Subject: Rescue robot for a search team

Hello,

We build special machines to order. A fire service's search team has asked us for a tracked rescue robot with four flippers and a telescopic arm that ends in a gripper. It goes into damaged buildings ahead of people and looks for anyone trapped. We expect to make about two a year, each for a single customer.

It has to climb stairs of up to 40 degrees and drive at 0.4 m/s or more on the flat. It must also lift itself on its flippers until the main tracks stand 200 mm off the floor. For narrow doors it can be no wider than 550 mm. It can be no longer than 1.35 m with the flippers stretched out, or it won't turn on a landing. Four people carry it, so 65 kg is the limit with batteries.

The arm must hold 1 kg at full reach, and reach at least 1.15 m from its shoulder to the fingertips. It should take a bottle or tin up to 100 mm wide from a table 750 mm high, and turn it over to pour. The operator works by radio, and needs a view for driving and one at the hand. He must be able to tell whether a person is warm and breathing.

The team charges 22.2 V lithium packs with XT90 plugs, so please use those. One charge should last 2 hours at an average of 200 W, and packs must come out without taking the robot apart. Anyone beside it must be able to stop it with a palm. Stopped or without power, it has to stay as it is, even on a stair with the arm up. It works indoors in dust and grit, not in rain.

This is a mid-priced machine: good drives are worth paying for, a show finish isn't. We are a small machine shop with two fitters. We can't pay for moulds or dies, and repairs are done with hand tools.

Regards

---

**1. What the stairs, the lift and the arm ask for**

I size the chassis for the full 65 kg, or 638 N.

- Stair: 638 × sin 40° = 410 N along the slope.
- Lift: the flipper tips start to carry when the flippers point about 7° down. With half the weight on each pair, a shaft needs 319 N × 0.276 m = 88 N m.
- Arm: I estimate 2.2 kg for the upper arm with the elbow drive, 1.3 for the forearm and 1.55 for wrist and hand. Stretched level, the shoulder needs (2.2 × 0.30 + 1.3 × 0.73 + 1.55 × 1.16 + 1 × 1.30) × 9.81 = 46 N m. The elbow needs (1.3 × 0.30 + 1.55 × 0.73 + 1 × 0.87) × 9.81 = 23.5 N m.

**2. One axle line for track and flipper**

Each flipper must swing endlessly while its own track keeps running. A 20 mm cross shaft therefore turns a pair of flippers, and hollow track hubs run round it on 6804 bearings. The hub drives the main sprockets and the flipper sprocket, all with 40 teeth, so every cleat on a side moves at the same speed.

Four separate flipper drives would step better over uneven rubble. They need two more 2.4 kg gear motors, which would take my 57 kg estimate to about 62 before chains and mounts. I keep two pairs.

The axles are 495 mm apart and each flipper is 278 mm between axles. Noses of a 200 by 240 mm stair lie 312 mm apart, so the main tracks alone may rest on a single nose. With the flippers turned 7° down the underside is straight over 1,046 mm and always touches three.

**3. Tracks that need no mould**

Moulded belts would need a mould for each length, for four main and eight flipper belts a year. I use 08B-1 roller chain with attachment tabs instead. Each outer link carries a piece of 19 mm rubber hose in an aluminium channel, clamped by a strip inside the hose. That makes 270 cleats from stock, each changed with two screws.

The track hub is 40 mm hexagon bar. Laser-cut hexagon holes drive the main sprockets without keys. The hub is 1 mm shorter than the stack round it, so the sprocket or ring screwed to each end clamps everything between them.

**4. Track and flipper drives**

- Tracks: 15 N m through a 2:1 chain at 95% gives 28.5 N m. At the 80.9 mm pitch radius that is 352 N a side, or 704 N together against 410. Speed is 125 / 2 × 22.2 / 24 = 58 rpm; at 508 mm a turn that is 0.49 m/s.
- Flippers: a 50 N m self-locking worm gear motor gives 50 × 2 × 0.95 = 95 N m against 88. Its clutch slips at 70 N m, so a fall puts about 140 N m into the shaft. With two key seats the section modulus is about 1,285 mm³, and the shear stress 109 MPa.

**5. A narrow hull, with batteries inside the tracks**

The track motor is 157 mm long and lies across 164 mm between the walls, which sets the hull at 180 mm. Widening the hull by one 61 mm pack would make the robot 556 mm wide. The packs therefore sit inside the track loops, which are empty anyway. Each side panel is 272 mm long and comes straight out between the hubs' cleats once the flippers point outward.

**6. Arm joints that hold without power**

Planetary drives waste less, but each joint would need a brake. Yaw, shoulder and elbow get single-start worms with lead angles of 4.5° and 4.9°. These lock while friction stays above about 0.08. I count on 42% efficiency.

- Elbow and yaw: 1.5 × 40 × 0.42 = 25 N m.
- Shoulder: 4.5 × 30 × 0.42 × 0.98² = 54 N m. Three spur gears move its motor 50 mm sideways, so the arm can fold back past it.

Yaw and elbow share one worm, wheel and case.

**7. Telescope, wrist and grip**

A 25 mm tube slides 200 mm in a 32 mm tube on acetal. A Tr8 × 2 screw pushes it with 0.12 × 2π / 0.002 × 0.3 = 113 N. A dog-point screw in a slot stops it turning.

Wrist pitch needs (1.55 × 0.11 + 1 × 0.23) × 9.81 = 3.9 N m and has 5, with a brake. Wrist roll turns half a turn each way. A 1 kg bottle held 100 mm off its middle, and the grip drive's quarter of a kilo 43 mm off the axis, turn it with (1 × 0.10 + 0.25 × 0.043) × 9.81 = 1.1 N m. Its planetary gears may give way to that, so its motor has a power-off brake too, which holds 3 N m and takes 12 mm of the wrist's length. One worm drives both fingers: 0.8 × 24 × 0.32 / 2 = 3.1 N m each, or 31 N at the pads, 99 mm out. Rubber lips at the tips keep a wide bottle in.

**8. Stop, power and cables**

The stop button stands on a post behind the electronics box, about 10 mm higher than its lid. It drops the contactor and lets the track brakes close, but leaves the logic on so the operator still sees. Each pack has its own 50 A fuse.

The arm's cables leave the deck through a clip, with a loop of slack for yaw and shoulder. The loom slides through an eye on the forearm, and a coil takes up the telescope's travel. At the wrist its 8 mm lead bends on about 30 mm, which is tight. A moving lead usually wants 7.5 times its diameter, or 60 mm, so this stays open: the loop must grow, or a lead rated for 30 mm be found.

**9. Bought parts**

Motors, chains, pinions, the worm wheels of yaw, shoulder and elbow, bearings, encoders, packs, drivers, radio, cameras, thermal camera, carbon dioxide probe and range finder are bought.

**Making, for two robots a year**

- Plates and sprockets: laser-cut 6061, with threads and fitted holes added in jigs or on the mill.
- Side plates: pocketed from inside, and left shut toward the tracks.
- Housings, bosses and most rings: turned. Where a spigot and a bearing seat must agree, both are cut in one chucking.
- Gear cases and arm blocks: milled from solid.
- Worms and spur gears of the arm's joints: 42CrMo4.
- Chain guides: laser-cut acetal.
- Box, lid and stop post: printed in nylon powder, so no mould.

**Assembly and service**

1. Fit housings, bulkheads and gear motors to the side plates. Add end plates and flipper shafts, then close the hull.
2. Hang the floor with its power parts; it later comes off as a tray.
3. Build turret and shoulder on the bench, screw them to the deck, and fit the deck.
4. Fit the battery bays and hubs. Slide on the main tracks and draw the axles out until the chains are taut; each axle has 7 mm of travel.
5. Fit the flippers, then the packs, box and mast.
6. Join the arm from the shoulder outward and lay the cables. Test stop and brakes on blocks.

**Check against the brief**

- Stairs of 40°: met on drive force, 704 N against 410. Grip on real edges is to be tested. Whether it tips back with the arm up is still to be worked out from the weighed parts.
- 0.4 m/s: met, 0.49.
- Lift of 200 mm: height met, 278 + 77 − 110 = about 245 mm with the flippers upright. Torque is 95 N m against 88 with the weight evenly shared, so the arm must be drawn back while lifting, and the lift at a full 65 kg is to be tested.
- Width 550 mm: met, 495 over the axle screws.
- Length 1.35 m: met with the arm turned back over the deck: 1,205 mm, and about 22 more once the axles and flipper tips are drawn out for worn chains.
- 65 kg: to be tested. I budgeted 50 kg; the pieces add up to about 57.
- 1 kg at full reach: met on rated torque at shoulder and wrist. The elbow has less than 2 N m to spare, on estimated masses and worm losses, so it is to be tested. Yaw can't turn the stretched arm at rated torque beyond about 33° of tilt. A 40° stair asks 46 × sin 40° = 30 N m of it against 25, so it needs a stronger motor, unless the buyer agrees to draw the arm in before turning it there.
- Reach 1.15 m: met, 1,327 mm.
- 100 mm objects: they fit, with 112 between the lips. The pads then stand over 30° apart, so the hold is to be tested.
- 750 mm table: met from the flipper tips. At 32.5° down the wrist stands 892 mm high.
- Pouring: met, 360° of roll.
- Radio, views, warmth and breath: instruments fitted; range and sensitivity to be tested.
- 2 hours: to be tested. 2 × 12 Ah × 22.2 V = 533 Wh, or 426 with the usual fifth left in the packs, against 400. Packs that have aged below 11.3 Ah fall short and must be replaced.
- 22.2 V packs with XT90 plugs: met.
- Pack change: met, four screws, a strap and a plug.
- Palm stop: met, the mushroom button lies within 270 mm of either side.
- Holding without power: met for the tracks, whose brakes hold 2 × 30 × 2 / 0.0809 = 1,483 N against 410, and for wrist roll, whose brake holds 3 N m against 1.1. Not shown for wrist pitch: its brake must hold 3.9 N m, and has to be specified for that before it is ordered. To be tested for the worms and the lead screw under vibration.
- Dust and grit: to be tested. The ball bearings outside the gear cases are sealed, but the chains are open, the hull's end plates have open windows, the box has ventilation holes and the shoulder's motor has air slots. Windows, holes and slots need filter mats, which aren't in the model yet.
- No moulds or dies: met.
- Hand-tool repair: met for most pieces. Pressed bearings need a press, so each robot comes with a hand-turned draw screw, sleeves and a puller, to be tried on every bearing seat. The roll hub, set in retaining compound, needs heat, so a spare roll unit comes along, ready fitted. These tools and the spare have still to be added to the parts list. The disc that shuts in the elbow's bearings would need heat too if it were glued; two set screws hold it in a groove of the shaft.
- Price: not costed.

design.py (build123d, millimetres) builds the pieces and their assembly, and ends with product, the parts list, where each made piece names the folder of its shop programs. Its other words: bodies: what moves as one, the first standing still; joins: how the copies of a body hold; joints: a tree, each at 0 in the pose drawn; stops: copies that meet at the end of a range; couples: gears, screws, belts and cables; cables: drawn only; order: each copy with the way it comes from, and how far; show: about six seconds of the product at work; yearly: how many are made in a year; spec: the ratings, loads, sizes and flows of such a product; drives: what moves each axis; tools: tool points with their payload. Part 1 of 6:

FILE: design.py
"""Tracked rescue robot: two chain tracks, four flippers and a six-axis telescopic arm with a gripper."""

import math
from collections import defaultdict, namedtuple
from contextlib import contextmanager

from build123d import *


# ---- Threads, bearings and fits
PITCH = {3: 0.5, 4: 0.7, 5: 0.8, 6: 1, 8: 1.25, 10: 0.75}  # ISO metric; M10 is the fine bush thread of a potentiometer
CLEAR = {3: 3.4, 4: 4.5, 5: 5.5, 6: 6.6, 8: 9}  # ISO 273 medium
BEARINGS = {"6004": (20, 42, 12), "6005": (25, 47, 12), "6803": (17, 26, 5), "6804": (20, 32, 7), "6810": (50, 65, 7),
            "6901": (12, 24, 6), "7001": (12, 28, 8), "7900": (10, 22, 6)}  # ISO 15: bore, outside, width
KEYS = {10: (3, 1.8), 14: (5, 3), 17: (5, 3), 20: (6, 3.5)}  # DIN 6885: shaft -> key's side, depth in the shaft
LEAD = 0.5  # lead-in chamfer
SLIP = 0.04  # taken off a spigot or shaft that slides into a bored seat
LOOSE = 0.2  # play in a laser-cut hole or a spacer
H7 = 0.02  # by which a reamed or bored hole is over size where a standard shaft, pin or pilot slides in
K7, N7 = 0.01, 0.02  # by which a bearing's seat is under size, up to 30 mm and above
N6 = 0.02  # the same for a drawn cup needle bearing
K5 = 0.01  # by which a journal is over size where a bearing is pressed on
KEY_ROOM = 0.3  # above a key
WASHERS = {5: (10, 5.3, 1), 6: (12, 6.4, 1.6)}  # ISO 7089: outside, bore, thickness
DOWEL_D, DOWEL_L, CROSS_PIN_D = 4, 12, 2.5  # ISO 2338 dowels, and ISO 8752 pins through hubs
DOWEL_FLOAT = 0.3  # each way in its slot, for the second dowel of a pair
READER_GAP = 0.5  # between an encoder's ring and its reader

# ---- Gear motors: N m and rpm at 24 V, and the share of the torque that each kind of stage passes on
RATINGS = {"track": (15, 125), "flipper": (50, 7), "joint": (1.5, 100), "shoulder": (4.5, 70), "screw": (0.12, 900), "pitch": (5, 8), "roll": (3, 8), "grip": (0.8, 40)}
CHAIN_SHARE, SPUR_SHARE, WORM_SHARE, GRIP_SHARE, SCREW_SHARE = 0.95, 0.98, 0.42, 0.32, 0.3
CLUTCH_TORQUE = 70  # at which a flipper motor's clutch slips
MOTOR_VOLTS, PACK_VOLTS = 24, 22.2

# ---- Chain, ISO 606 08B-1
CHAIN_P, ROLLER_D, PIN_D = 12.7, 8.51, 4.45
CHAIN_INSIDE, CHAIN_PLATE, CHAIN_H, CHAIN_W = 7.75, 1.6, 11.8, 17
TAB_H, TAB_HOLE, TAB_REACH = 8.9, 12.7, 18  # K1 attachment: platform, hole and edge from the chain's middle
HUB_TEETH, TIP_TEETH, PINION_TEETH = 40, 24, 12
MAIN_LINKS, FLIPPER_LINKS = 118, 76
TRACK_DRIVE_LINKS, FLIPPER_DRIVE_LINKS = 34, 46
SPROCKET_T = 6
SPOKES = (29, 70, 8)  # of the large sprockets: inner radius, outer radius and width
HUB_TURN = 4.5  # the hubs stand so that a cleat is level with the axle

# ---- Cleats
MAIN_W, FLIPPER_W = 80, 60
CHANNEL_W, CHANNEL_H, CHANNEL_T = 22, 10, 1
HOSE_D, HOSE_WALL = 19, 2
STRIP_W, STRIP_T = 8, 3
CHAIN_GAUGE = 40  # between the two chains of a main track

# ---- Hull; Y sizes run outward from its middle
HULL_Y, HULL_H, WALL_T, NOSE_R = 90, 114, 8, 82
END_X = 309  # inner face of the end plates
DECK_T, FLOOR_T = 4, 1.5
DECK_SCREWS = (-280, -200, -110, 0, 110, 200, 280)
END_SCREWS_Y, END_SCREWS_Z, END_DOWELS_Z = 35, 38, 24
DRAINS, DRAIN_D = [(x, y) for x in (-298, 0, 298) for y in (-77, 77)], 6
POCKET_FLOOR, POCKET_R = 1.5, 10  # the walls are pocketed from inside, and stay shut toward the tracks
SIDE_POCKETS = [(-157, 0, 86, 86), (-69, 0, 78, 44), (32, -11, 114, 64), (152, 40, 74, 16), (152, -40, 74, 16)]  # middle, length and height
HOUSING_D, HOUSING_FLANGE, HOUSING_T, HOUSING_BOLTS = 48, 80, 8, [(x, y) for x in (-11, 11) for y in (-32, 32)]
AXLE_TRAVEL = (-1, 6)  # each axle slides toward its end of the hull; together they take up more chain than a cleat's pitch
MOTOR_TRAVEL = (-4, 6)  # each gear motor follows its axle, or backs away to tension its chain
BAY_X, BAY_Y, BAY_H, SHELF_L, SHELF_T, PANEL_T = 98, 170, 112, 350, 3, 2  # battery bay inside each track
COVER_L, COVER_T = 272, 1.5  # its roof and side panel; the panel comes straight off between the flippers
BAY_SCREWS_Y, BAY_SCREWS_Z = (105, 145), 30
RAIL_L, RAIL_SCREWS = 330, (-150, -122, 122, 150)
BATTERY, STRAP_W, STRAP_T = (185, 61, 71), 25, 1.5
XT90, XT90_AT, XT90_SCREWS = (22, 11), (0, 34), [(-16, 0), (16, 0)]  # a pack's socket in the side plate
FUSE, FUSE_AT, FUSE_SCREWS = (44, 18, 16), (58, 34), [(-26, 0), (26, 0)]  # its MIDI fuse holder

# ---- Axles and flippers
MAIN_Y, FLIPPER_Y = 140, 216  # middles of the tracks
TRACK_DRIVE_Y, FLIPPER_DRIVE_Y = 105, 62  # middles of the drive chains
AXLE_D, AXLE_SPACER_D, AXLE_SPACER_BORE = 20, 25, 20.5
HUB_FLATS, HUB_BORE, HUB_PCD, HUB_NIP = 40, 30, 38.6, 1  # hexagon bar, so much shorter than the stack that it clamps
HUB_PLAY = 0.5  # of the raw bar in a main sprocket's laser-cut hexagon
HUB_RING_D, HUB_RING_BORE, HUB_SHOULDER_D, HUB_END_BORE = 50, 46.3, 52, 27
ROOT_D, ROOT_FLANGE, ROOT_FLANGE_T, ROOT_PCD = 70, 88, 4, 80  # the housing of an inner flipper plate's bearing
BOSS_D, BOSS_FLANGE, BOSS_T, BOSS_L, BOSS_PCD = 32, 56, 6, 18, 44
NOSE_D, NOSE_L, AXLE_SHIM, AXLE_KEY_L = 30, 9, 1, 25  # a boss's inner end, the shim before it and the two keys in it
DRIVE_NOSE_L, DRIVE_KEY_L = 28, 45  # the same of the boss that drives a flipper shaft
AXLE_RING, AXLE_READER, AXLE_READER_SCREWS = (44, 8), (14, 24), [(-31, -8), (-31, 8)]  # absolute encoder on each flipper shaft
PLATE_T, PLATE_GAP, PLATE_ROOT_R, PLATE_TIP_R = 3, 26, 57, 52
TIE_BOLTS = [(x, y) for x in (115, 195) for y in (-32, 32)]
SLEEVE_NOSE_D = 8
SLOT_W, SLOT_BACK, SLOT_FRONT = 18, 48, 13  # from the tip axle
SLIDER_W, SLIDER_T, SLIDER_BACK, SLIDER_FRONT = 30, 5, 28, 14
SLIDER_GUIDES = [(x, y) for x in (-17, 9) for y in (-18, 18)]
TIP_AXLE_D, TIP_HUB_L, TIP_COLLAR_D = 12, 16, 25
FLIPPER_ANGLE = 32.5  # below level

# ---- Chassis drives
TRACK_MOTOR_D, TRACK_MOTOR_L, TRACK_MOTOR_PCD, TRACK_MOTOR_BOSS, TRACK_BRAKE = 60, 157, 52, 24, (46, 25)
PINIONS, PINION_T, PINION_SET_Z = {"Pinion": (14, 28, 21), "Flipper pinion": (20, 34, 28)}, 7, 12  # bore, hub and length
FLIPPER_MOTOR_Y, FLIPPER_MOTOR_LUGS = 52, [(x, y) for x in (-30, 10) for y in (-42, 42)]
FLIPPER_BOX_R, FLIPPER_BOX_W, FLIPPER_WORM_Y, FLIPPER_CAN_D, FLIPPER_CAN_Y, FLIPPER_CAN_L = 37, 50, 40, 50, 22, 110

# ---- Worm stages: the wheel turns about Z, the worm lies along X below it. Yaw and elbow share one; the shoulder has a larger one
Stage = namedtuple("Stage", "module teeth helix centres face hub_d hub_l shaft keys bearing neck thread_l taper case_x depth thick bore cap_h cap_screws screws")
JOINT = Stage(module=1.25, teeth=40, helix=4.5, centres=33.1, face=12, hub_d=30, hub_l=20, shaft=17, keys=1, bearing="7900", neck=12.5, thread_l=24, taper=3,
              case_x=34, depth=51, thick=26, bore=56, cap_h=35, cap_screws=(14, 9.5), screws=[(-23, 22.5), (23, 22.5), (-31, -8), (31, -8)])
LIFT = Stage(module=2, teeth=30, helix=4.9, centres=41.85, face=18, hub_d=36, hub_l=30, shaft=20, keys=2, bearing="7001", neck=18, thread_l=38, taper=4,
             case_x=39, depth=58.5, thick=32, bore=68, cap_h=33, cap_screws=(13, 12.5), screws=[(-27, 26.5), (27, 26.5), (-33, -19), (33, -19)])
PRESSURE, BACKLASH, WORM_SHIM, CAP_T = 20, 0.1, 1, 4
CASE_R, CASE_DOWELS, CASE_SPIGOT = 37, [(-32, 8), (32, 8)], 2
COUPLING_SLOT, COUPLING_PIN_L = (CROSS_PIN_D + 0.1, 4), 8  # the pin in a yaw or elbow motor's shaft slips into a slot in its worm's end
JOINT_KEY_L, LONG_KEY_L, JOINT_SPACER, BEARING_LIP_D, BEARING_LIP_T = 16, 20, 5, 23, 1
MOTOR_D, MOTOR_BOSS, MOTOR_SHAFT_D, MOTOR_FLAT = 25, 9, 6, 2.5  # the arm's planetary gear motors
MOTOR_SCREWS = [(-8.5, 0), (8.5, 0)]
JOINT_MOTOR, ROLL_MOTOR, GRIP_MOTOR = (34, 38), (38, 30), (27, 31)  # lengths of gearhead and motor
MOTOR_SOCKET, SOCKET_OFFSET = (5, 9, 4), 0.33  # keyed and latching, so many diameters off the middle of each motor's end
POT_D, POT_L, POT_BUSH, POT_SHAFT_D, POT_SOCKET, POT_GAP = 22, 14, 6, 6, 8, 2.5
POT_BORE = POT_SHAFT_D - 0.03  # it springs the split shaft shut

# ---- Turret; heights from the deck
TURRET_FRONT, TURRET_BACK, TURRET_Y, TURRET_H, TURRET_TOP_T = 44, 50, 52, 35, 6
TURRET_SCREWS = [(x, side * (TURRET_Y + WALL_T / 2)) for x in (-28, 34) for side in (-1, 1)]
RISER_D, RISER_T = 86, 8
COLUMN_D, COLUMN_FLANGE, COLUMN_FLANGE_T, COLUMN_TOP = 56, 74, 8, 76
SPINDLE_FLANGE, SPINDLE_T = 74, 5
SPINDLE_BOLTS, SPINDLE_PILOT, SPINDLE_HOLLOW, CLIP_GROOVE = (18, 23), (20, 3), (14, 44), (16.2, 1.1)
BASE_L, BASE_W, BASE_T, BASE_STEP = 104, 60, 14, (2, 6)
BASE_FLOOR, BASE_CHANNEL = 4, 33  # the shoulder's worm case is sunk between the base's two rails
YAW_ANGLE = 24  # toward the robot's right

# ---- Shoulder and upper arm; X points back, Y along the arm, Z to the robot's left
SHOULDER_X, SHOULDER_Z, CHEEK_T, CHEEK_CORNER, CHEEK_FEET = -15, 145, 8, 22, (-23, 23)
CHEEK_GROOVE = (47, 5, 1.5)  # round the arm's hub: diameter, width and depth
CHEEK_LIP_D, CHEEK_RECESS_D, WHEEL_KEY_L, DISC_KEY_L = 29, 40, 28, 16
GEAR_MODULE, GEAR_TEETH, GEAR_FACE, GEAR_HUB_D, GEAR_HUB, GEAR_BORE = 1.25, 20, 12, 18, 0.4, 10
TRANSFER_T, TRANSFER_FLOOR, TRANSFER_HOLE, SHOULDER_JOURNAL, NEEDLES = 16, 3, 12, 12, (8, 12, 10)  # the idler's bearing is an HK0810
SHOULDER_MOTOR_D, SHOULDER_MOTOR_L, SHOULDER_MOTOR_RISE, SHOULDER_MOTOR_BOSS, FLAT_GEARBOX_T = 36, 57, 61, 16, 12
UPPER_L, UPPER_LEAN = 430, 3
ARM_TUBE, ARM_WALL, ARM_FROM, ARM_TO = (40, 50), 4, 70, 347
ARM_PLATE_T, LOWER_PLATE_TO, ELBOW_PLATE_FROM, ELBOW_R = 5, 226, 292, 38
LOWER_SCREWS = [(x, y) for x in (-12, 12) for y in (141, 218)] + [(0, 80)]
ELBOW_SCREWS = [(x, y) for x in (-12, 12) for y in (299, 319, 338)]
ELBOW_DOWELS = [(0, 302), (0, 336)]  # they line the elbow's bearings up
SHOULDER_DISC_D, SHOULDER_DISC_T, DISC_PCD, ELBOW_DISC_D, ELBOW_DISC_T = 38, 11.5, 29, 55, 5
ELBOW_GROOVE = (16.5, 3.2)  # in the elbow's shaft, for the tips of its disc's set screws: diameter and width
POT_ARM = (33, 44)  # the pot bracket's holes, for the elbow and for the shoulder
BUFFER_Y, BUFFER_D, BUFFER_H = 80, 34, 19
LOOM_D, LOOM_X, LOOM_Z, LOOM_STRAPS = 10, 29, 12, (141, 273)

# ---- Forearm, from the elbow's axis; X points back
FORE_Y, FORE_DIP = 56, 2.5
BLOCK_X, BLOCK_W, BLOCK_TOP, BLOCK_SCREWS = 22, 40, 82, (-13, 13)
OUTER_D, INNER_D, TUBE_WALL = 32, 25, 1.5
GUIDE_X, GUIDE_T, GUIDE_Z, GUIDE_Y = -321, 14, 22, (22, 110)
TOP_PLATE, TOP_PLATE_T, TOP_SCREWS = (-61, 34), 6, [(x, z) for x in (-13, 13) for z in (-15, 15)]
DUCT, DUCT_END, DUCT_SCREW = (20, 10), -48, (-55, -5.5)
DUCT_TIES, LOOM_BED = (-130, -195), (-15.2, 14.8)  # the loom lies in the corner between tube and duct
LOOM_EYE_X = -3.5  # the screw of the eye under the guide block, through which the loom slides
ROD_D, ROD_AT = 10, (-24, -12)  # Y and Z from the tubes' axis
SCREW_MOTOR_D, SCREW_MOTOR_L, LEAD_SCREW, NUT_D, NUT_L = 22, 74, (8, 2), 13, 15  # Tr8 x 2
PLUG_FLOOR, PISTON_L, PISTON_SPIGOT, BUSH_L = 4, 10, 16, 20
REACH_IN, REACH_OUT = 135, 65
KEY_SCREW_L, DOG_D, DOG_L = 12, 3.5, 2.5  # ISO 4028 M5
TUBE_PLAY = 0.35  # taken off what slides into a drawn tube's raw bore
WRIST_X, SLEEVE_D, SLEEVE_L = -572, 30, 28

# ---- Wrist and hand
WRIST_DIP, WRIST_R, WRIST_Z, WRIST_CHEEK_T, WRIST_BLOCK = 5, 21, 21, 6, (24, 38)
WRIST_SCREWS = [(31, -14), (31, 14)]
PITCH_MOTOR_D, PITCH_MOTOR_L, PITCH_SHAFT_D, PITCH_BOSS, PITCH_PCD = 30, 60, 8, 13, 22
PITCH_BRAKE, ROLL_BRAKE, PITCH_PIN_Z, ROLL_PIN_Z = (28, 12), (22, 12), 6, 21
PITCH_RING_D, ROLL_RING_D, WRIST_RING_T, LUG_T = 38, 41, 3.5, 2  # absolute encoders on the wrist's hubs
PITCH_READER_SCREWS, ROLL_READER_SCREWS = [(-6.5, 15), (6.5, 15)], (4, 11)
WRIST_SOCKET, HAND_LEAD_D, HAND_CLIP_X = (18, 14, 20), 5, -3
WRIST_LEAD_D, WRIST_CLIP_DIP = 8, 10  # the loom's cores that cross the pitch axis, and how far their clip points down
SPOUT_D, SPOUT_L, SPOUT_Z, SPOUT_ASIDE, SPOUT_BACK = 14, 14, -8, 40, 15  # the wrist socket's mouth, and the degrees by which it leans toward the lead's loop
LINK_Z, LINK_T, WRIST_HUB_D, WRIST_HUB_PCD = 16, 4, 26, 18
ROLL_X, ROLL_Y, ROLL_BLOCK_T, ROLL_BLOCK_H, ROLL_HEAD_D, ROLL_HEAD_T, ROLL_PCD = -96, -10, 15, 42, 32, 8, 24
HAND_T, PALM_H, PALM_W, KNUCKLE_W, KNUCKLE_X = 6, 58, 30, 54, (-28, 4)
PIVOT_X, PIVOT_Z, PIVOT_D, PIVOT_JOURNAL, PIVOT_FLAT = -13, 18.45, 12, 8, 4
BUSH_FLANGE_T, PIVOT_END_PLAY = 1, 0.4  # of a finger's shaft between its two bushes
GRIP_MODULE, GRIP_TEETH, GRIP_HELIX, GRIP_FACE, GRIP_Y, GRIP_NECK_D, GRIP_THREAD_L, GRIP_TAPER = 1, 24, 4.5, 8, -43, 10, 18, 3
FINGER_L, FINGER_H, FINGER_T, FINGER_SCREWS = 127, 56, 4, (-18, 18)
PAD_L, PAD_BACK_T, PAD_T = 56, 3, 2
PAD_LIP = (6, 3)  # at each pad's tip; it keeps a wide bottle from being squeezed out
FINGER_SHUT, FINGER_OPEN = 6.5, 20  # degrees from parallel: the lips meet, or stand 112 apart
FINDER, FINDER_SCREWS = (21, 35, 13), [(0, -22), (0, 22)]  # the range finder looks out between the fingers
MOTOR_TIES = (36, 46)  # from the grip motor's face

# ---- On the deck
BOX_X, BOX_SIZE, BOX_WALL, LID_SKIRT, LID_T = 56, (216, 122, 96), 3, 21, 2
VENT_D, VENT_PITCH = 5.5, 10
MAST_X, MAST_D, MAST_H, MAST_FOOT_D, MAST_PCD = 285, 20, 302, 46, 36
RADIO_D, RADIO_Z, RADIO_TAPES, AERIAL_L, TIE_T = 32, (129, 257), (152, 232), 166, 0.8
RADIO_X, RADIO_TURN = (RADIO_D + MAST_D) / 2 + TIE_T, 106  # beside the mast, where the camera doesn't see the aerial
RADIO_NECK_D, AERIAL_D, AERIAL_TAPE_Z, RADIO_TIE_Z, NECK_TIE_Z, TAPE_W, TIE_W = 16, 17, 274, 161, 264, 22, 3
LID_TAPE_X, LID_TAPE_W, LID_TONGUE = -24, 40, (28, 32)
WELL_AT, WELL, LOOM_PORT_Y, LOOM_PORT = (-31, 28), (30, 48), -31, (44, 30)  # cable ways of the deck box
CLIP_AT, CLIP_T = (-70, -33), 2  # the loom's strain relief
CLIPS = {"Loom clip": (15, 12, 16, 4), "Loom eye": (14, 12, 14, 4), "Wrist clip": (WRIST_LEAD_D, 12, 12, 4), "Hand clip": (HAND_LEAD_D, 6, 8, 3)}  # bore, width, reach and screw
MAST_TIES, MAST_CABLE_D = (105, 212, 277), 4
STOP_AT, ISOLATOR_AT, GROMMET_AT, GROMMET_D, PANEL_HOLE = (200, 20), (210, -48), (248, 0), 16, 22.3  # IEC 60947-5-1 panel holes
STOP_POST, STOP_POST_SCREWS = (42, 48, 74), [(0, -31), (0, 31)]  # it lifts the button above the box, where a palm strikes it
BOARD, BOARD_AT, BOARD_BOSS = (100, 54), (40, 28), 6
BOARD_PLUGS = {"supply": (-42, 11), "stop": (-42, -3), "coil": (-42, -12), "hull bus": (-24, -21), "arm bus": (-6, -21), "radio": (28, -21),
               "left brake": (5.5, -21), "right brake": (14.5, -21)}


def pitch_radius(teeth):
    return CHAIN_P / 2 / math.sin(math.pi / teeth)


def centres(large, small, links):
    """The distance between two sprockets at which a chain of so many links is taut."""
    span = links * CHAIN_P / 2
    for _ in range(20):
        lean = math.asin((pitch_radius(large) - pitch_radius(small)) / span)
        span = (links - large * (0.5 + lean / math.pi) - small * (0.5 - lean / math.pi)) * CHAIN_P / 2 / math.cos(lean)
    return span


def chain_run(large, small, links, turn):
    """Each link's place, clockwise with its Y outward, and the angle of a tooth gap of the small sprocket.
    The large sprocket lies at the origin with a gap at turn, the small one on +X."""
    r1, r2, span = pitch_radius(large), pitch_radius(small), centres(large, small, links)
    lean = math.degrees(math.asin((r1 - r2) / span))
    run, wrap = span * math.cos(math.radians(lean)) / CHAIN_P, small * (0.5 - lean / 180)
    first = (90 - lean - turn) * large / 360 % 2
    pins = []
    for link in range(links):
        s = (link + first) % links
        if s < run:
            pins.append(Vector(s * CHAIN_P, r1).rotate(Axis.Z, -lean))
        elif s < run + wrap:
            pins.append(Vector(span, 0) + Vector(0, r2).rotate(Axis.Z, -lean - (s - run) * 360 / small))
        elif s < 2 * run + wrap:
            pins.append(Vector((2 * run + wrap - s) * CHAIN_P, -r1).rotate(Axis.Z, lean))
        else:
            pins.append(Vector(0, -r1).rotate(Axis.Z, lean - (s - 2 * run - wrap) * 360 / large))
    places = [Location((a + b) / 2, (0, 0, math.degrees(math.atan2(b.Y - a.Y, b.X - a.X)))) for a, b in zip(pins, pins[1:] + pins[:1])]
    return places, 90 - lean - (first - run) * 360 / small


def ring_of(count, diameter, start=0):
    """Points on a bolt circle."""
    angles = [math.radians(start + k * 360 / count) for k in range(count)]
    return [(diameter / 2 * math.cos(a), diameter / 2 * math.sin(a)) for a in angles]


def facing(origin, way, x=None):
    """A place whose Z points along way."""
    return Location(Plane(origin, x_dir=x, z_dir=way))


def on_face(points, z, down=False):
    """Places on a face at height z, looking up or down."""
    return [Location((x, y, z), (180 if down else 0, 0, 0)) for x, y in points]


AXLE_X = centres(HUB_TEETH, HUB_TEETH, MAIN_LINKS) / 2  # as set for new chains
FLIPPER_L = centres(HUB_TEETH, TIP_TEETH, FLIPPER_LINKS)
TRACK_MOTOR_X = AXLE_X - centres(TIP_TEETH, PINION_TEETH, TRACK_DRIVE_LINKS)
FLIPPER_MOTOR_X = AXLE_X - centres(TIP_TEETH, PINION_TEETH, FLIPPER_DRIVE_LINKS)
MAIN_RUN, _ = chain_run(HUB_TEETH, HUB_TEETH, MAIN_LINKS, HUB_TURN)
FLIPPER_RUN, TIP_TURN = chain_run(HUB_TEETH, TIP_TEETH, FLIPPER_LINKS, HUB_TURN + FLIPPER_ANGLE)
TRACK_DRIVE_RUN, TRACK_PINION_TURN = chain_run(TIP_TEETH, PINION_TEETH, TRACK_DRIVE_LINKS, HUB_TURN)
FLIPPER_DRIVE_RUN, FLIPPER_PINION_TURN = chain_run(TIP_TEETH, PINION_TEETH, FLIPPER_DRIVE_LINKS, FLIPPER_ANGLE)
HOSE_Y = TAB_H + CHANNEL_T + HOSE_D / 2  # a hose's middle above the chain's pins
AXLE_Z = HOSE_D / 2 - min((Rot(0, 0, -FLIPPER_ANGLE) * link * Pos(0, HOSE_Y)).position.Y for link in FLIPPER_RUN[1::2])
DECK_Z = AXLE_Z + HULL_H / 2 + DECK_T
INSIDE_Y = HULL_Y - WALL_T
HUB_Y0, HUB_Y1 = TRACK_DRIVE_Y + SPROCKET_T / 2, FLIPPER_Y - SPROCKET_T / 2
HUB_END_Y = HUB_Y1 - HUB_NIP
BOSS_Y = FLIPPER_Y + PLATE_GAP / 2 - BOSS_T
AXLE_Y = BOSS_Y + BOSS_L
KEYED_Y = FLIPPER_DRIVE_Y - SPROCKET_T / 2 - BOSS_T  # where the flange of the drive sprocket's boss begins
MAIN_SCREW = CHAIN_GAUGE / 2 + TAB_HOLE
TOP = (Align.CENTER, Align.CENTER, Align.MAX)
FOOT = (Align.CENTER, Align.CENTER, Align.MIN)


# ---- Features that many pieces have

def bearing_seat(number):
    """Its diameter and its width."""
    _, outside, width = BEARINGS[number]
    return round(outside - (K7 if outside <= 30 else N7), 2), width


def bores(places, diameter, depth):
    with Locations(*places):
        Cylinder(diameter / 2, depth, align=TOP, mode=Mode.SUBTRACT)


def tapped(places, size, depth, through=False):
    """Threaded holes; a blind one is drilled three pitches deeper."""
    bores(places, size, depth)
    if not through:
        bores(places, round(size - PITCH[size], 1), depth + 3 * PITCH[size])


def countersunk(places, size, depth):
    """Holes for ISO 10642 screws."""
    bores(places, CLEAR[size], depth)
    with Locations(*places):
        Cone(CLEAR[size] / 2, 1.12 * size, 1.12 * size - CLEAR[size] / 2, align=TOP, mode=Mode.SUBTRACT)


def seats(places, diameter, depth):
    """Bored seats, with a lead-in."""
    bores(places, diameter, depth)
    with Locations(*places):
        Cone(diameter / 2, diameter / 2 + LEAD, LEAD, align=TOP, mode=Mode.SUBTRACT)


def circles(points, diameter):
    with Locations(*points):
        Circle(diameter / 2, mode=Mode.SUBTRACT)


def windows(points, width, height, radius=4):
    with Locations(*points):
        RectangleRounded(width, height, radius, mode=Mode.SUBTRACT)


def slots(points, width, travel, way=1):
    """For what stands at the points, and slides along way times X."""
    with Locations(*[(x + way * sum(travel) / 2, y) for x, y in points]):
        SlotCenterToCenter(travel[1] - travel[0], width, mode=Mode.SUBTRACT)


def dowel_seats(places, depth):
    """Reamed holes that grip a dowel."""
    bores(places, DOWEL_D - H7, depth)


def dowel_ways(first, second):
    """For a pair of dowels to slide into: a reamed hole locates the piece, and a slot that points at it clocks the piece."""
    circles([first], DOWEL_D + H7)
    with Locations(second):
        SlotCenterToCenter(2 * DOWEL_FLOAT, DOWEL_D + H7, rotation=math.degrees(math.atan2(second[1] - first[1], second[0] - first[0])), mode=Mode.SUBTRACT)


def cross_hole(z, across, turn=0):
    """For a pin that lies so far turned from X."""
    bores([Rot(0, 0, turn) * facing((across / 2, 0, z), (1, 0, 0))], CROSS_PIN_D, across)


def turned(*corners):
    """Half the section of a round piece, from (diameter, z) corners; a third number chamfers that corner."""
    with BuildSketch(Plane.XZ) as section:
        Polygon(*[(c[0] / 2, c[1]) for c in corners], align=None)
        for d, z, size in (c for c in corners if len(c) == 3):
            chamfer(section.vertices().sort_by_distance((d / 2, z, 0))[0], size)
    return section.sketch


def hub_keyway(shaft, start, length, count=1):
    """DIN 6885 keyway of a hub, toward +X; a second one lies opposite."""
    side, sunk = KEYS[shaft]
    with Locations(*[Location((0, 0, start), (0, 0, 180 * k)) for k in range(count)]):
        Box(shaft / 2 + side - sunk + KEY_ROOM, side, length, align=(Align.MIN, Align.CENTER, Align.MIN), mode=Mode.SUBTRACT)


def key_seats(shaft, *keys):
    """The outlines of DIN 6885 key seats on a shaft's +X side, from (middle, length); they lie on the seats' floor."""
    side, sunk = KEYS[shaft]
    with BuildSketch(Plane.YZ.offset(shaft / 2 - sunk)) as outlines:
        for middle, length in keys:
            with Locations((0, middle)):
                SlotOverall(length, side, rotation=90)
    return outlines.sketch


def tapered_link(root, tip, length):
    """Two circles on X and the tangents between them."""
    lean = math.asin((root - tip) / length)
    s, c = math.sin(lean), math.cos(lean)
    with BuildSketch() as outline:
        Circle(root)
        with Locations((length, 0)):
            Circle(tip)
        Polygon((root * s, root * c), (root * s, -root * c), (length + tip * s, -tip * c), (length + tip * s, tip * c), align=None)
    return outline.sketch


def sprocket_outline(teeth):
    """ISO 606 teeth, with a gap on +X."""
    seat, flank, radius = 0.505 * ROLLER_D + 0.05, 0.12 * ROLLER_D * (teeth + 2), pitch_radius(teeth)
    half = math.radians(65 - 45 / teeth)
    heel = Vector(radius - seat * math.cos(half), seat * math.sin(half))
    centre = Vector(radius - (seat + flank) * math.cos(half), (seat + flank) * math.sin(half))
    crest = radius + 0.3 * ROLLER_D
    angle = math.atan2(centre.Y, centre.X) - math.acos((centre.length ** 2 + crest ** 2 - flank ** 2) / (2 * centre.length * crest))
    tip = Vector(crest * math.cos(angle), crest * math.sin(angle))
    with BuildSketch() as outline:
        with BuildLine():
            for k in range(teeth):
                a, b = k * 360 / teeth, (k + 1) * 360 / teeth
                heel_a, tip_a = (Vector(p.X, -p.Y).rotate(Axis.Z, a) for p in (heel, tip))
                heel_b, tip_b = (p.rotate(Axis.Z, a) for p in (heel, tip))
                RadiusArc(tip_a, heel_a, -flank)
                RadiusArc(heel_a, heel_b, seat)
                RadiusArc(heel_b, tip_b, -flank)
                Line(tip_b, Vector(tip.X, -tip.Y).rotate(Axis.Z, b))
        make_face()
    return outline.sketch


def make_spacer(outside, bore, length):
    with BuildPart() as spacer:
        revolve(turned((bore, 0, 0.3), (outside, 0, 0.3), (outside, length, 0.3), (bore, length, 0.3)))
    return spacer.part


# ---- Standard parts

def hex_socket(top, across, depth):
    with BuildSketch(Plane.XY.offset(top - depth)) as hexagon:
        RegularPolygon(across / 2, 6, major_radius=False)
    extrude(hexagon.sketch, amount=depth, mode=Mode.SUBTRACT)


def make_cap_screw(size, length):
    head, key = {3: (5.5, 2.5), 4: (7, 3), 5: (8.5, 4)}[size]
    with BuildPart() as screw:
        revolve(turned((0, -length), (size, -length, 0.4), (size, 0), (head, 0), (head, size, 0.3), (0, size)))
        hex_socket(size, key, 0.55 * size)
    return screw.part


def make_button_screw(size, length):
    head, key, high = {3: (5.7, 2), 4: (7.6, 2.5), 5: (9.5, 3), 6: (10.5, 4), 8: (14, 5)}[size] + (0.55 * size,)
    with BuildPart() as screw:
        revolve(turned((0, -length), (size, -length), (size, 0), (head, 0), (0.9 * head, 0.45 * high), (1.3 * key, high), (0, high)))
        hex_socket(high, key, 0.6 * high)
    return screw.part


def make_flat_screw(size, length):
    key = {3: 2, 4: 2.5, 5: 3, 6: 4}[size]
    with BuildPart() as screw:
        revolve(turned((0, -length), (size, -length, 0.4), (size, -0.62 * size), (2.24 * size, 0), (0, 0)))
        hex_socket(0, key, 0.4 * size)
    return screw.part


def make_set_screw(size, length):
    with BuildPart() as screw:
        revolve(turned((0, -length), (size, -length, 0.4), (size, 0), (0, 0)))
        hex_socket(0, size / 2, 0.45 * min(size, length))
    return screw.part


def make_hex_bolt(size, length):
    across, high = {4: (7, 2.8), 5: (8, 3.5), 6: (10, 4)}[size]
    with BuildPart() as bolt:
        with BuildSketch():
            RegularPolygon(across / 2, 6, major_radius=False)
        extrude(amount=high)
        Cylinder(size / 2, length, align=TOP)
    return bolt.part


def make_lock_nut(size):
    across, thread, high = {3: (5.5, 2.4, 4), 5: (8, 4.7, 6.2)}[size]
    with BuildPart() as nut:
        with BuildSketch():
            RegularPolygon(across / 2, 6, major_radius=False)
        extrude(amount=thread)
        Cylinder(0.47 * across, high, align=FOOT)
        chamfer(nut.edges().group_by(Axis.Z)[-1], 0.4)
        bores(on_face([(0, 0)], high), size, high)
    return nut.part


def make_key(side, length, form="A"):
    """Form A has round ends, form B square ones; it lies along Z on its seat's floor at x = 0."""
    with BuildPart() as key:
        with BuildSketch(Plane.YZ):
            if form == "A":
                SlotOverall(length, side, rotation=90)
            else:
                Rectangle(side, length)
        extrude(amount=side)
    return key.part


def make_spring_pin(length):
    """As it sits in its hole, centred on z = 0."""
    with BuildPart() as pin:
        revolve(turned((0.6 * CROSS_PIN_D, -length / 2), (CROSS_PIN_D, -length / 2, 0.2), (CROSS_PIN_D, length / 2, 0.2), (0.6 * CROSS_PIN_D, length / 2)))
        Box(CROSS_PIN_D, 0.2, length, align=(Align.MIN, Align.CENTER, Align.CENTER), mode=Mode.SUBTRACT)
    return pin.part


def make_inner_ring(number):
    bore, outside, width = BEARINGS[number]
    shoulder = bore + 0.32 * (outside - bore)
    with BuildPart() as ring:
        revolve(turned((bore, 0), (shoulder, 0), (shoulder, width), (bore, width)))
    return ring.part


def make_outer_ring(number):
    """With the balls and the seals, which lie a little below its faces."""
    bore, outside, width = BEARINGS[number]
    lip, shoulder = bore + 0.32 * (outside - bore) + 0.2, bore + 0.75 * (outside - bore)
    with BuildPart() as ring:
        revolve(turned((lip, 0.3), (shoulder, 0.3), (shoulder, 0), (outside, 0, 0.3), (outside, width, 0.3), (shoulder, width), (shoulder, width - 0.3), (lip, width - 0.3)))
    return ring.part


def make_chain(run, tabs=()):
    """A closed roller chain; its outer links have a bent tab on each side named in tabs."""
    with BuildPart() as inner:
        with BuildSketch(Plane.XY.offset(CHAIN_INSIDE / 2), Plane.XY.offset(-CHAIN_INSIDE / 2 - CHAIN_PLATE)):
            SlotCenterToCenter(CHAIN_P, CHAIN_H)
        extrude(amount=CHAIN_PLATE)
        with GridLocations(CHAIN_P, 0, 2, 1):
            Cylinder(ROLLER_D / 2, CHAIN_INSIDE)
            Cylinder(PIN_D / 2 + 0.1, CHAIN_W, mode=Mode.SUBTRACT)
    cheek = CHAIN_INSIDE / 2 + CHAIN_PLATE + 0.1
    with BuildPart() as outer:
        with BuildSketch(Plane.XY.offset(cheek), Plane.XY.offset(-cheek - CHAIN_PLATE)):
            SlotCenterToCenter(CHAIN_P, CHAIN_H - 1)
            if tabs:
                Rectangle(CHAIN_P, TAB_H, align=(Align.CENTER, Align.MIN))
        extrude(amount=CHAIN_PLATE)
        with GridLocations(CHAIN_P, 0, 2, 1):
            Cylinder(PIN_D / 2, CHAIN_W)
        for side in tabs:
            with Locations((0, TAB_H - CHAIN_PLATE / 2, side * (cheek + TAB_REACH) / 2)):
                Box(CHAIN_P, CHAIN_PLATE, TAB_REACH - cheek)
            bores([facing((0, TAB_H, side * TAB_HOLE), (0, 1, 0))], CLEAR[4], CHAIN_PLATE)
    return Part(Compound([(outer if k % 2 else inner).part.solid().moved(link) for k, link in enumerate(run)]).wrapped)


# ---- Hull

END_SCREWS = [(x, y) for x in (-END_X - WALL_T / 2, END_X + WALL_T / 2) for y in (-END_SCREWS_Z, END_SCREWS_Z)]
BAY_SCREWS = [(x, y) for x in (-BAY_X, BAY_X) for y in (-BAY_SCREWS_Z, BAY_SCREWS_Z)]
END_DOWELS = [[(x, END_DOWELS_Z), (x, -END_DOWELS_Z)] for x, _ in END_SCREWS[::2]]
DRAW_Y = INSIDE_Y - HOUSING_T / 2  # where the screws lie that draw the axles toward the end plates
TRACK_MOTOR_SCREWS = ring_of(4, TRACK_MOTOR_PCD, 45)
LID_SCREWS = [(x, side * (HULL_Y - WALL_T / 2)) for x in DECK_SCREWS for side in (-1, 1)]
LID_SCREWS += [(side * (END_X + WALL_T / 2), y) for side in (-1, 1) for y in (-END_SCREWS_Y, END_SCREWS_Y)]
SHELF_SCREWS = [(x, y) for x in (-BAY_X, BAY_X) for y in BAY_SCREWS_Y]
BATTERY_Y = (HULL_Y + BAY_Y) / 2
RAIL_HOLES = [(x, MAIN_Y + side * CHAIN_GAUGE / 2) for x in RAIL_SCREWS for side in (-1, 1)]


def shifted(points, x, y=0):
    return [(u + x, v + y) for u, v in points]


def make_side_plate():
    """Seen from outside: the track motor lies at +X, the other axle's flipper motor at -X. Housings and motors slide in slots."""
    with BuildPart() as plate:
        with BuildSketch():
            SlotCenterToCenter(2 * AXLE_X, 2 * NOSE_R)
            Rectangle(4 * AXLE_X, HULL_H, mode=Mode.INTERSECT)
            for way in (-1, 1):
                slots([(way * AXLE_X, 0)], HOUSING_D + LOOSE, AXLE_TRAVEL, way)
                slots(shifted(HOUSING_BOLTS, way * AXLE_X), CLEAR[6], AXLE_TRAVEL, way)
            slots([(TRACK_MOTOR_X, 0)], TRACK_MOTOR_BOSS + LOOSE, MOTOR_TRAVEL)
            slots(shifted(TRACK_MOTOR_SCREWS, TRACK_MOTOR_X), CLEAR[5], MOTOR_TRAVEL)
            slots([(-FLIPPER_MOTOR_X - x, y) for x, y in FLIPPER_MOTOR_LUGS], CLEAR[6], MOTOR_TRAVEL, -1)
            windows([XT90_AT], XT90[0] + LOOSE, XT90[1] + LOOSE, 2)
            for upper, lower in END_DOWELS:
                dowel_ways(upper, lower)
        extrude(amount=WALL_T)
        with BuildSketch():
            for x, y, length, height in SIDE_POCKETS:
                with Locations((x, y)):
                    RectangleRounded(length, height, min(POCKET_R, height / 2 - 1))
        extrude(amount=WALL_T - POCKET_FLOOR, mode=Mode.SUBTRACT)
        bores(on_face(END_SCREWS + BAY_SCREWS, WALL_T), CLEAR[4], WALL_T)
        tapped(on_face(shifted(XT90_SCREWS, *XT90_AT) + shifted(FUSE_SCREWS, *FUSE_AT), WALL_T), 3, WALL_T, through=True)
        tapped([facing((x, side * HULL_H / 2, WALL_T / 2), (0, side, 0)) for x in DECK_SCREWS for side in (-1, 1)], 4, 10)
    return plate.part


def make_end_plate():
    """Front and rear alike."""
    with BuildPart() as plate:
        with BuildSketch():
            Rectangle(2 * INSIDE_Y, HULL_H)
            windows([(-54, 28), (54, 28)], 28, 28, 2)
            windows([(-54, -22), (54, -22)], 28, 38, 2)
            windows([(0, 2)], 42, 34, 2)
            with Locations((0, 40)):
                SlotOverall(14, 8, rotation=90, mode=Mode.SUBTRACT)
        extrude(amount=WALL_T)
        bores(on_face([(-DRAW_Y, 0), (DRAW_Y, 0)], WALL_T), CLEAR[4], WALL_T)
        dowel_seats([facing((side * INSIDE_Y, y, WALL_T / 2), (side, 0, 0)) for side in (-1, 1) for y in (-END_DOWELS_Z, END_DOWELS_Z)], DOWEL_L / 2 + 2)
        tapped([facing((side * INSIDE_Y, y, WALL_T / 2), (side, 0, 0)) for side in (-1, 1) for y in (-END_SCREWS_Z, END_SCREWS_Z)], 4, 10)
        tapped([facing((x, side * HULL_H / 2, WALL_T / 2), (0, side, 0)) for side in (-1, 1) for x in (-END_SCREWS_Y, END_SCREWS_Y)], 4, 10)
    return plate.part


def make_bearing_housing():
    """A screw through the end plate draws it along +X; then four bolts clamp it to the side plate."""
    seat, width = bearing_seat("6004")
    back = WALL_T - width
    with BuildPart() as housing:
        revolve(turned((seat - 5, -HOUSING_T), (HOUSING_FLANGE, -HOUSING_T, LEAD), (HOUSING_FLANGE, 0), (HOUSING_D, 0), (HOUSING_D, WALL_T, LEAD),
                       (seat, WALL_T, LEAD), (seat, back), (seat - 5, back)))
        tapped(on_face(HOUSING_BOLTS, 0), 6, HOUSING_T, through=True)
        tapped(on_face(AXLE_READER_SCREWS, 0), 3, HOUSING_T, through=True)
        tapped([facing((HOUSING_FLANGE / 2, 0, -HOUSING_T / 2), (1, 0, 0))], 4, 13)
    return housing.part


def make_bulkhead():
    """X runs outward from the hull's side; its pocket faces the battery."""
    width = BAY_Y - HULL_Y
    with BuildPart() as plate:
        with BuildSketch():
            Rectangle(width, BAY_H, align=(Align.MIN, Align.CENTER))
        extrude(amount=WALL_T)
        with BuildSketch(Plane.XY.offset(POCKET_FLOOR)):
            with Locations((width / 2, 0)):
                RectangleRounded(52, 84, POCKET_R)
        extrude(amount=WALL_T, mode=Mode.SUBTRACT)
        tapped([facing((x, y, WALL_T / 2), (way, 0, 0)) for x, way in ((0, -1), (width, 1)) for y in (-BAY_SCREWS_Z, BAY_SCREWS_Z)], 4, 10)
        tapped([facing((y - HULL_Y, side * BAY_H / 2, WALL_T / 2), (0, side, 0)) for y in BAY_SCREWS_Y for side in (-1, 1)], 4, 10)
    return plate.part


def make_shelf():
    """The floor of a battery bay; Y is measured from the hull's middle."""
    with BuildPart() as shelf:
        with BuildSketch():
            with Locations((0, HULL_Y)):
                RectangleRounded(SHELF_L, BAY_Y + COVER_T - HULL_Y, 3, align=(Align.CENTER, Align.MIN))
            circles(SHELF_SCREWS, CLEAR[4])
            circles(RAIL_HOLES, CLEAR[3])
            windows([(0, BATTERY_Y + side * (BATTERY[1] + SHELF_T) / 2) for side in (-1, 1)], STRAP_W + LOOSE, SHELF_T, 0.1)
        extrude(amount=SHELF_T)
    return shelf.part


def make_bay_roof():
    with BuildPart() as roof:
        with BuildSketch():
            with Locations((0, HULL_Y)):
                RectangleRounded(COVER_L, BAY_Y + COVER_T - HULL_Y, 3, align=(Align.CENTER, Align.MIN))
            circles(SHELF_SCREWS, CLEAR[4])
        extrude(amount=COVER_T)
    return roof.part


def make_side_panel():
    with BuildPart() as panel:
        with BuildSketch():
            RectangleRounded(COVER_L, BAY_H - 1, 3)
            circles(BAY_SCREWS, CLEAR[4])
        extrude(amount=COVER_T)
    return panel.part


def make_chain_rail():
    """The lower run's rollers bear on it; it hangs from y = 0."""
    high = pitch_radius(HUB_TEETH) - ROLLER_D / 2 - 0.4 - BAY_H / 2 - SHELF_T
    with BuildPart() as rail:
        with BuildSketch():
            Polygon((-RAIL_L / 2, 0), (-RAIL_L / 2, 6 - high), (20 - RAIL_L / 2, -high), (RAIL_L / 2 - 20, -high), (RAIL_L / 2, 6 - high), (RAIL_L / 2, 0), align=None)
            windows([(-BAY_X, 0), (BAY_X, 0)], 12, 6, 1)  # for the shelf's screws
            windows([(0, 0)], STRAP_W + 5, 6, 1)  # the battery's strap passes here
        extrude(amount=SPROCKET_T)
        tapped([facing((x, 0, SPROCKET_T / 2), (0, 1, 0)) for x in RAIL_SCREWS], 3, 9)
    return rail.part


# ---- Axles, hubs and sprockets

HUB_SCREWS, BOSS_SCREWS, ROOT_SCREWS = ring_of(6, HUB_PCD), ring_of(6, BOSS_PCD), ring_of(4, ROOT_PCD, 45)
HUB_CORNERS = HUB_FLATS / math.cos(math.radians(30))
OUTER_KEY_Y, DRIVE_KEY_Y = BOSS_Y - NOSE_L + AXLE_KEY_L / 2, KEYED_Y + (BOSS_L - DRIVE_NOSE_L) / 2
AXLE_KEYS = [(-OUTER_KEY_Y, AXLE_KEY_L), (-DRIVE_KEY_Y, DRIVE_KEY_L), (OUTER_KEY_Y, AXLE_KEY_L)]
ROOT_Y = FLIPPER_Y - PLATE_GAP / 2 - PLATE_T  # the inner flipper plate's inboard face
ROOT_BEARING_Y = ROOT_Y + (PLATE_T - BEARINGS["6810"][2]) / 2
OUTER_RING_Y = MAIN_Y + (CHAIN_GAUGE + SPROCKET_T) / 2
HUB_RINGS = {"Short hub ring": MAIN_Y - (CHAIN_GAUGE + SPROCKET_T) / 2 - HUB_Y0, "Middle hub ring": CHAIN_GAUGE - SPROCKET_T}
AXLE_SPACERS = {"Inner axle spacer": HUB_Y0 - HULL_Y, "Long axle spacer": HUB_END_Y - HUB_Y0 - 2 * BEARINGS["6804"][2],
                "Long boss spacer": 2 * KEYED_Y + BOSS_L - AXLE_RING[1] - DRIVE_NOSE_L - AXLE_SHIM, "Short boss spacer": HULL_Y - BEARINGS["6004"][2] - KEYED_Y - BOSS_L}


def make_flipper_shaft():
    reach = AXLE_Y - 0.5  # the end screws draw the stack tight
    with BuildPart() as shaft:
        revolve(turned((0, -reach), (AXLE_D, -reach, 1), (AXLE_D, reach, 1), (0, reach)))
        for turn in (0, 180):
            extrude(key_seats(AXLE_D, *AXLE_KEYS).rotate(Axis.Z, turn), amount=AXLE_D, mode=Mode.SUBTRACT)
        tapped([facing((0, 0, side * reach), (0, 0, side)) for side in (-1, 1)], 6, 16)
    return shaft.part


def make_hub_ring(name):
    return make_spacer(HUB_RING_D, HUB_RING_BORE, HUB_RINGS[name])


def make_outer_hub_ring():
    """It carries the inner flipper plate's bearing against a shoulder."""
    journal, shoulder, length = BEARINGS["6810"][0] + K5, ROOT_BEARING_Y - OUTER_RING_Y, HUB_Y1 - OUTER_RING_Y
    with BuildPart() as ring:
        revolve(turned((HUB_RING_BORE, 0, LEAD), (HUB_SHOULDER_D, 0, 0.3), (HUB_SHOULDER_D, shoulder), (journal, shoulder), (journal, length, 0.3), (HUB_RING_BORE, length, 0.3)))
    return ring.part


def make_idler_hub_ring():
    """It closes the hub that has no drive sprocket."""
    with BuildPart() as ring:
        with BuildSketch():
            Circle(HUB_SHOULDER_D / 2)
            circles([(0, 0)], HUB_END_BORE)
        extrude(amount=SPROCKET_T)
        countersunk(on_face(HUB_SCREWS, 0, down=True), 4, SPROCKET_T)
    return ring.part


def make_axle_spacer(name):
    return make_spacer(AXLE_SPACER_D, AXLE_SPACER_BORE, AXLE_SPACERS[name])


def hexagon(across):
    with BuildSketch() as outline:
        RegularPolygon(across / 2, 6, major_radius=False)
    return outline.sketch


def make_track_hub():
    """Its hexagon drives the main sprockets; the sprockets that are screwed to its ends clamp them between the rings."""
    seat, width = bearing_seat("6804")
    floor, length = HUB_END_Y - HUB_Y0 - width, HUB_END_Y - HUB_Y0
    with BuildPart() as hub:
        revolve(turned((seat, 0, 0.3), (HUB_CORNERS + 1, 0, 1.5), (HUB_CORNERS + 1, length, 1.5), (seat, length, 0.3), (seat, floor), (HUB_BORE, floor), (HUB_BORE, width), (seat, width)))
        extrude(hexagon(HUB_FLATS), amount=length, mode=Mode.INTERSECT)
        tapped(on_face(HUB_SCREWS, length) + on_face(HUB_SCREWS, 0, down=True), 4, 12)
    return hub.part


def spoke_windows():
    inner, outer, spoke = SPOKES
    with BuildSketch() as openings:
        Circle(outer)
        Circle(inner, mode=Mode.SUBTRACT)
        with PolarLocations(outer, 6):
            Rectangle(2 * outer, spoke, mode=Mode.SUBTRACT)
        fillet(openings.vertices(), 4)
    return openings.sketch


def make_main_sprocket():
    with BuildPart() as sprocket:
        with BuildSketch():
            add(sprocket_outline(HUB_TEETH))
            add(hexagon(HUB_FLATS + HUB_PLAY), mode=Mode.SUBTRACT)
            add(spoke_windows(), mode=Mode.SUBTRACT)
        extrude(amount=SPROCKET_T)
    return sprocket.part


def make_flipper_sprocket():
    with BuildPart() as sprocket:
        with BuildSketch():
            add(sprocket_outline(HUB_TEETH))
            circles([(0, 0)], HUB_BORE + 1)
            add(spoke_windows(), mode=Mode.SUBTRACT)
        extrude(amount=SPROCKET_T)
        bores(on_face(HUB_SCREWS, SPROCKET_T), CLEAR[4], SPROCKET_T)
    return sprocket.part


def make_drive_sprocket():
    with BuildPart() as sprocket:
        with BuildSketch():
            add(sprocket_outline(TIP_TEETH))
            circles([(0, 0)], HUB_END_BORE)
            circles(ring_of(6, 65, 30), 13)
        extrude(amount=SPROCKET_T)
        countersunk(on_face(HUB_SCREWS, 0, down=True), 4, SPROCKET_T)
    return sprocket.part


def make_small_sprocket():
    """At each flipper's tip, and on each flipper shaft."""
    with BuildPart() as sprocket:
        with BuildSketch():
            add(sprocket_outline(TIP_TEETH))
            circles([(0, 0)], BOSS_D + LOOSE)
            circles(ring_of(6, 68, 30), 11)
        extrude(amount=SPROCKET_T)
        bores(on_face(BOSS_SCREWS, SPROCKET_T), CLEAR[5], SPROCKET_T)
    return sprocket.part


def make_keyed_boss(nose_d, nose_l):
    """A short one holds each flipper; a long one takes the drive into each shaft."""
    with BuildPart() as boss:
        revolve(turned((AXLE_D + H7, -nose_l, LEAD), (nose_d, -nose_l, LEAD), (nose_d, 0), (BOSS_FLANGE, 0, LEAD), (BOSS_FLANGE, BOSS_T), (BOSS_D, BOSS_T),
                       (BOSS_D, BOSS_L, 1), (AXLE_D + H7, BOSS_L, LEAD)))
        hub_keyway(AXLE_D, -nose_l, nose_l + BOSS_L, 2)
        tapped(on_face(BOSS_SCREWS, BOSS_T), 5, BOSS_T, through=True)
    return boss.part

def make_axle_cap():
    with BuildPart() as cap:
        revolve(turned((CLEAR[6], 0), (BOSS_D - 2, 0), (BOSS_D - 2, 3, 1.5), (CLEAR[6], 3)))
    return cap.part


# ---- Flippers and cleats

def flipper_plate_outline():
    with BuildSketch() as outline:
        add(tapered_link(PLATE_ROOT_R, PLATE_TIP_R, FLIPPER_L))
        windows([(FLIPPER_L + (SLOT_FRONT - SLOT_BACK) / 2, 0)], SLOT_FRONT + SLOT_BACK, SLOT_W + LOOSE, 1.5)
    return outline.sketch


def make_outer_flipper_plate():
    with BuildPart() as plate:
        with BuildSketch():
            add(flipper_plate_outline())
            circles([(0, 0)], BOSS_D + LOOSE)
            circles(BOSS_SCREWS + TIE_BOLTS, CLEAR[5])
        extrude(amount=PLATE_T)
        tapped(on_face(shifted(SLIDER_GUIDES, FLIPPER_L), PLATE_T), 3, PLATE_T, through=True)
    return plate.part


def make_inner_flipper_plate():
    with BuildPart() as plate:
        with BuildSketch():
            add(flipper_plate_outline())
            circles([(0, 0)], ROOT_D + LOOSE)
            circles(ROOT_SCREWS, CLEAR[4])
            circles(TIE_BOLTS, CLEAR[5])
        extrude(amount=PLATE_T)
        tapped(on_face(shifted(SLIDER_GUIDES, FLIPPER_L), PLATE_T), 3, PLATE_T, through=True)
    return plate.part


def make_root_housing():
    """Through its ball bearing the inner plate stands on the track hub; z = 0 lies on that plate."""
    seat, width = bearing_seat("6810")
    floor = ROOT_BEARING_Y - ROOT_Y + width
    with BuildPart() as housing:
        revolve(turned((seat, -ROOT_FLANGE_T, LEAD), (ROOT_FLANGE, -ROOT_FLANGE_T, LEAD), (ROOT_FLANGE, 0), (ROOT_D, 0), (ROOT_D, floor + 1.5, LEAD),
                       (seat - 4, floor + 1.5), (seat - 4, floor), (seat, floor)))
        tapped(on_face(ROOT_SCREWS, 0), 4, ROOT_FLANGE_T, through=True)
    return housing.part


def make_flipper_guide():
    """It carries the rollers of both runs between the sprockets."""
    root, tip = (pitch_radius(teeth) for teeth in (HUB_TEETH, TIP_TEETH))
    with BuildPart() as guide:
        with BuildSketch():
            add(tapered_link(root - ROLLER_D / 2 - 0.5, tip - ROLLER_D / 2 - 0.5, FLIPPER_L))
            with Locations((root + 8, 0)):
                Rectangle(FLIPPER_L - root - tip - 16, 2 * root, align=(Align.MIN, Align.CENTER), mode=Mode.INTERSECT)
            windows([(155, 0)], 60, 92, 10)
            windows([(106, 0), (204, 0)], 18, 44, 6)
            circles(TIE_BOLTS, SLEEVE_NOSE_D + LOOSE)
        extrude(amount=SPROCKET_T)
    return guide.part


def make_tie_sleeve():
    """Two meet nose to nose inside the guide, so that their bolt clamps no plastic."""
    body, length = (PLATE_GAP - SPROCKET_T) / 2, PLATE_GAP / 2
    with BuildPart() as sleeve:
        revolve(turned((5.3, 0), (12, 0, 0.3), (12, body), (SLEEVE_NOSE_D, body), (SLEEVE_NOSE_D, length, 0.3), (5.3, length)))
    return sleeve.part


def make_tip_hub():
    seat, width = bearing_seat("6901")
    flange = (TIP_HUB_L - SPROCKET_T) / 2
    with BuildPart() as hub:
        revolve(turned((seat, 0, LEAD), (BOSS_FLANGE, 0, LEAD), (BOSS_FLANGE, flange), (BOSS_D, flange), (BOSS_D, TIP_HUB_L, LEAD), (seat, TIP_HUB_L, LEAD),
                       (seat, TIP_HUB_L - width), (seat - 3, TIP_HUB_L - width), (seat - 3, width), (seat, width)))
        tapped(on_face(BOSS_SCREWS, flange), 5, flange, through=True)
    return hub.part


def make_tip_axle():
    reach = PLATE_GAP / 2 + 2
    with BuildPart() as axle:
        revolve(turned((0, -reach), (TIP_AXLE_D, -reach, LEAD), (TIP_AXLE_D, reach, LEAD), (0, reach)))
        tapped(on_face([(0, 0)], reach), 6, 2 * reach, through=True)
    return axle.part


def make_tip_spacer():
    return make_spacer(16, TIP_AXLE_D + LOOSE, TIP_HUB_L - 2 * BEARINGS["6901"][2])


def make_tip_collar():
    """Its nose bears on the bearing's inner ring, its back bridges the plate's slot."""
    length, bore = (PLATE_GAP - TIP_HUB_L) / 2, TIP_AXLE_D + LOOSE
    with BuildPart() as collar:
        revolve(turned((bore, 0), (16, 0), (16, 1), (TIP_COLLAR_D, 1), (TIP_COLLAR_D, length, LEAD), (bore, length, 0.3)))
    return collar.part


SLIDER_SOCKET = TIP_AXLE_D + 0.1
JACK_Z = 1  # the jack screw's axis above the plate's outer face


def make_tension_slider():
    """Its tongue runs in the flipper plate's slot; z = 0 lies on the plate."""
    tongue = PLATE_T - 0.2
    with BuildPart() as slider:
        with BuildSketch() as flange:
            with Locations((-SLIDER_BACK, 0)):
                Rectangle(SLIDER_BACK + SLIDER_FRONT, SLIDER_W, align=(Align.MIN, Align.CENTER))
            fillet(flange.vertices().group_by(Axis.X)[-1], 6)
        extrude(amount=SLIDER_T)
        with BuildSketch():
            with Locations((-SLIDER_BACK, 0)):
                RectangleRounded(SLIDER_BACK + 8, SLOT_W - 0.1, 2, align=(Align.MIN, Align.CENTER))
        extrude(amount=-tongue)
        bores(on_face([(0, 0)], -tongue, down=True), SLIDER_SOCKET, tongue)
        countersunk(on_face([(0, 0)], SLIDER_T), 6, SLIDER_T)
        bores(on_face([(9.5, -10.5), (9.5, 10.5)], SLIDER_T), 4.2, SLIDER_T)
        tapped([facing((-SLIDER_BACK, 0, JACK_Z), (-1, 0, 0))], 4, 17)
    return slider.part


def cleat_holes(spread, y):
    return [facing((0, y, side * spread), (0, -1, 0)) for side in (-1, 1)]


def make_cleat_channel(length, spread):
    with BuildPart() as channel:
        with BuildSketch():
            Rectangle(CHANNEL_W, CHANNEL_H, align=(Align.CENTER, Align.MIN))
            with Locations((0, CHANNEL_T)):
                Rectangle(CHANNEL_W - 2 * CHANNEL_T, CHANNEL_H, align=(Align.CENTER, Align.MIN), mode=Mode.SUBTRACT)
        extrude(amount=length / 2, both=True)
        bores(cleat_holes(spread, 0), CLEAR[4], CHANNEL_T)
    return channel.part


def make_cleat_hose(length, spread):
    with BuildPart() as hose:
        with BuildSketch():
            Circle(HOSE_D / 2)
            Circle(HOSE_D / 2 - HOSE_WALL, mode=Mode.SUBTRACT)
        extrude(amount=length / 2, both=True)
        bores(cleat_holes(spread, -HOSE_D / 2), CLEAR[4], HOSE_D / 2)
    return hose.part


def make_cleat_strip(length, spread):
    with BuildPart() as strip:
        Box(STRIP_W, STRIP_T, length - 2)
        tapped(cleat_holes(spread, -STRIP_T / 2), 4, STRIP_T, through=True)
    return strip.part


# ---- Chassis drives (bought)

def make_track_motor():
    """Planetary gearbox, motor, spring-applied brake and encoder cap behind the face z = 0."""
    bore, cap = PINIONS["Pinion"][0] + 0.2, 12 - TRACK_MOTOR_L
    brake_d, brake = TRACK_BRAKE[0], cap + TRACK_BRAKE[1]
    with BuildPart() as motor:
        revolve(turned((bore, -10), (bore, 4), (TRACK_MOTOR_BOSS, 4, LEAD), (TRACK_MOTOR_BOSS, 0), (TRACK_MOTOR_D, 0, 1), (TRACK_MOTOR_D, -46, 1), (TRACK_MOTOR_D - 4, -46),
                       (TRACK_MOTOR_D - 4, brake, 2), (brake_d, brake), (brake_d, cap, 1), (40, cap), (40, -TRACK_MOTOR_L, 2), (0, -TRACK_MOTOR_L), (0, -10)))
        bores(on_face(TRACK_MOTOR_SCREWS, 0), 5, 12)
    return motor.part


def make_flipper_motor():
    """Worm gearbox on four lugs, with a slip clutch in its wheel; the motor points to -X and drives the worm through a spur stage."""
    lug, middle, stage = INSIDE_Y - FLIPPER_MOTOR_Y, -FLIPPER_BOX_W / 2, -FLIPPER_BOX_R - 5
    with BuildPart() as motor:
        Cylinder(FLIPPER_BOX_R, FLIPPER_BOX_W, align=TOP)
        with BuildSketch(Plane.YZ.offset(stage)):
            with Locations((FLIPPER_WORM_Y, middle)):
                Circle(14)
        extrude(amount=FLIPPER_BOX_R - stage)
        with BuildSketch(Plane.YZ.offset(stage)):
            with Locations((FLIPPER_CAN_Y, middle)):
                add(tapered_link(FLIPPER_CAN_D / 2 + 1, 15, FLIPPER_WORM_Y - FLIPPER_CAN_Y))
        extrude(amount=-18)
        with BuildSketch(Plane.YZ.offset(stage - 18)):
            with Locations((FLIPPER_CAN_Y, middle)):
                Circle(FLIPPER_CAN_D / 2)
        extrude(amount=-FLIPPER_CAN_L)
        with BuildSketch():
            for x, y in FLIPPER_MOTOR_LUGS:
                SlotCenterPoint((x / 2, y / 2), (x, y), 15)
        extrude(amount=-8)
        with Locations(*FLIPPER_MOTOR_LUGS):
            Cylinder(7, lug, align=FOOT)
        bores(on_face(FLIPPER_MOTOR_LUGS, lug), 6, 12)
        bores(on_face([(0, 0)], 0), PINIONS["Flipper pinion"][0] + 0.2, 10)
    return motor.part
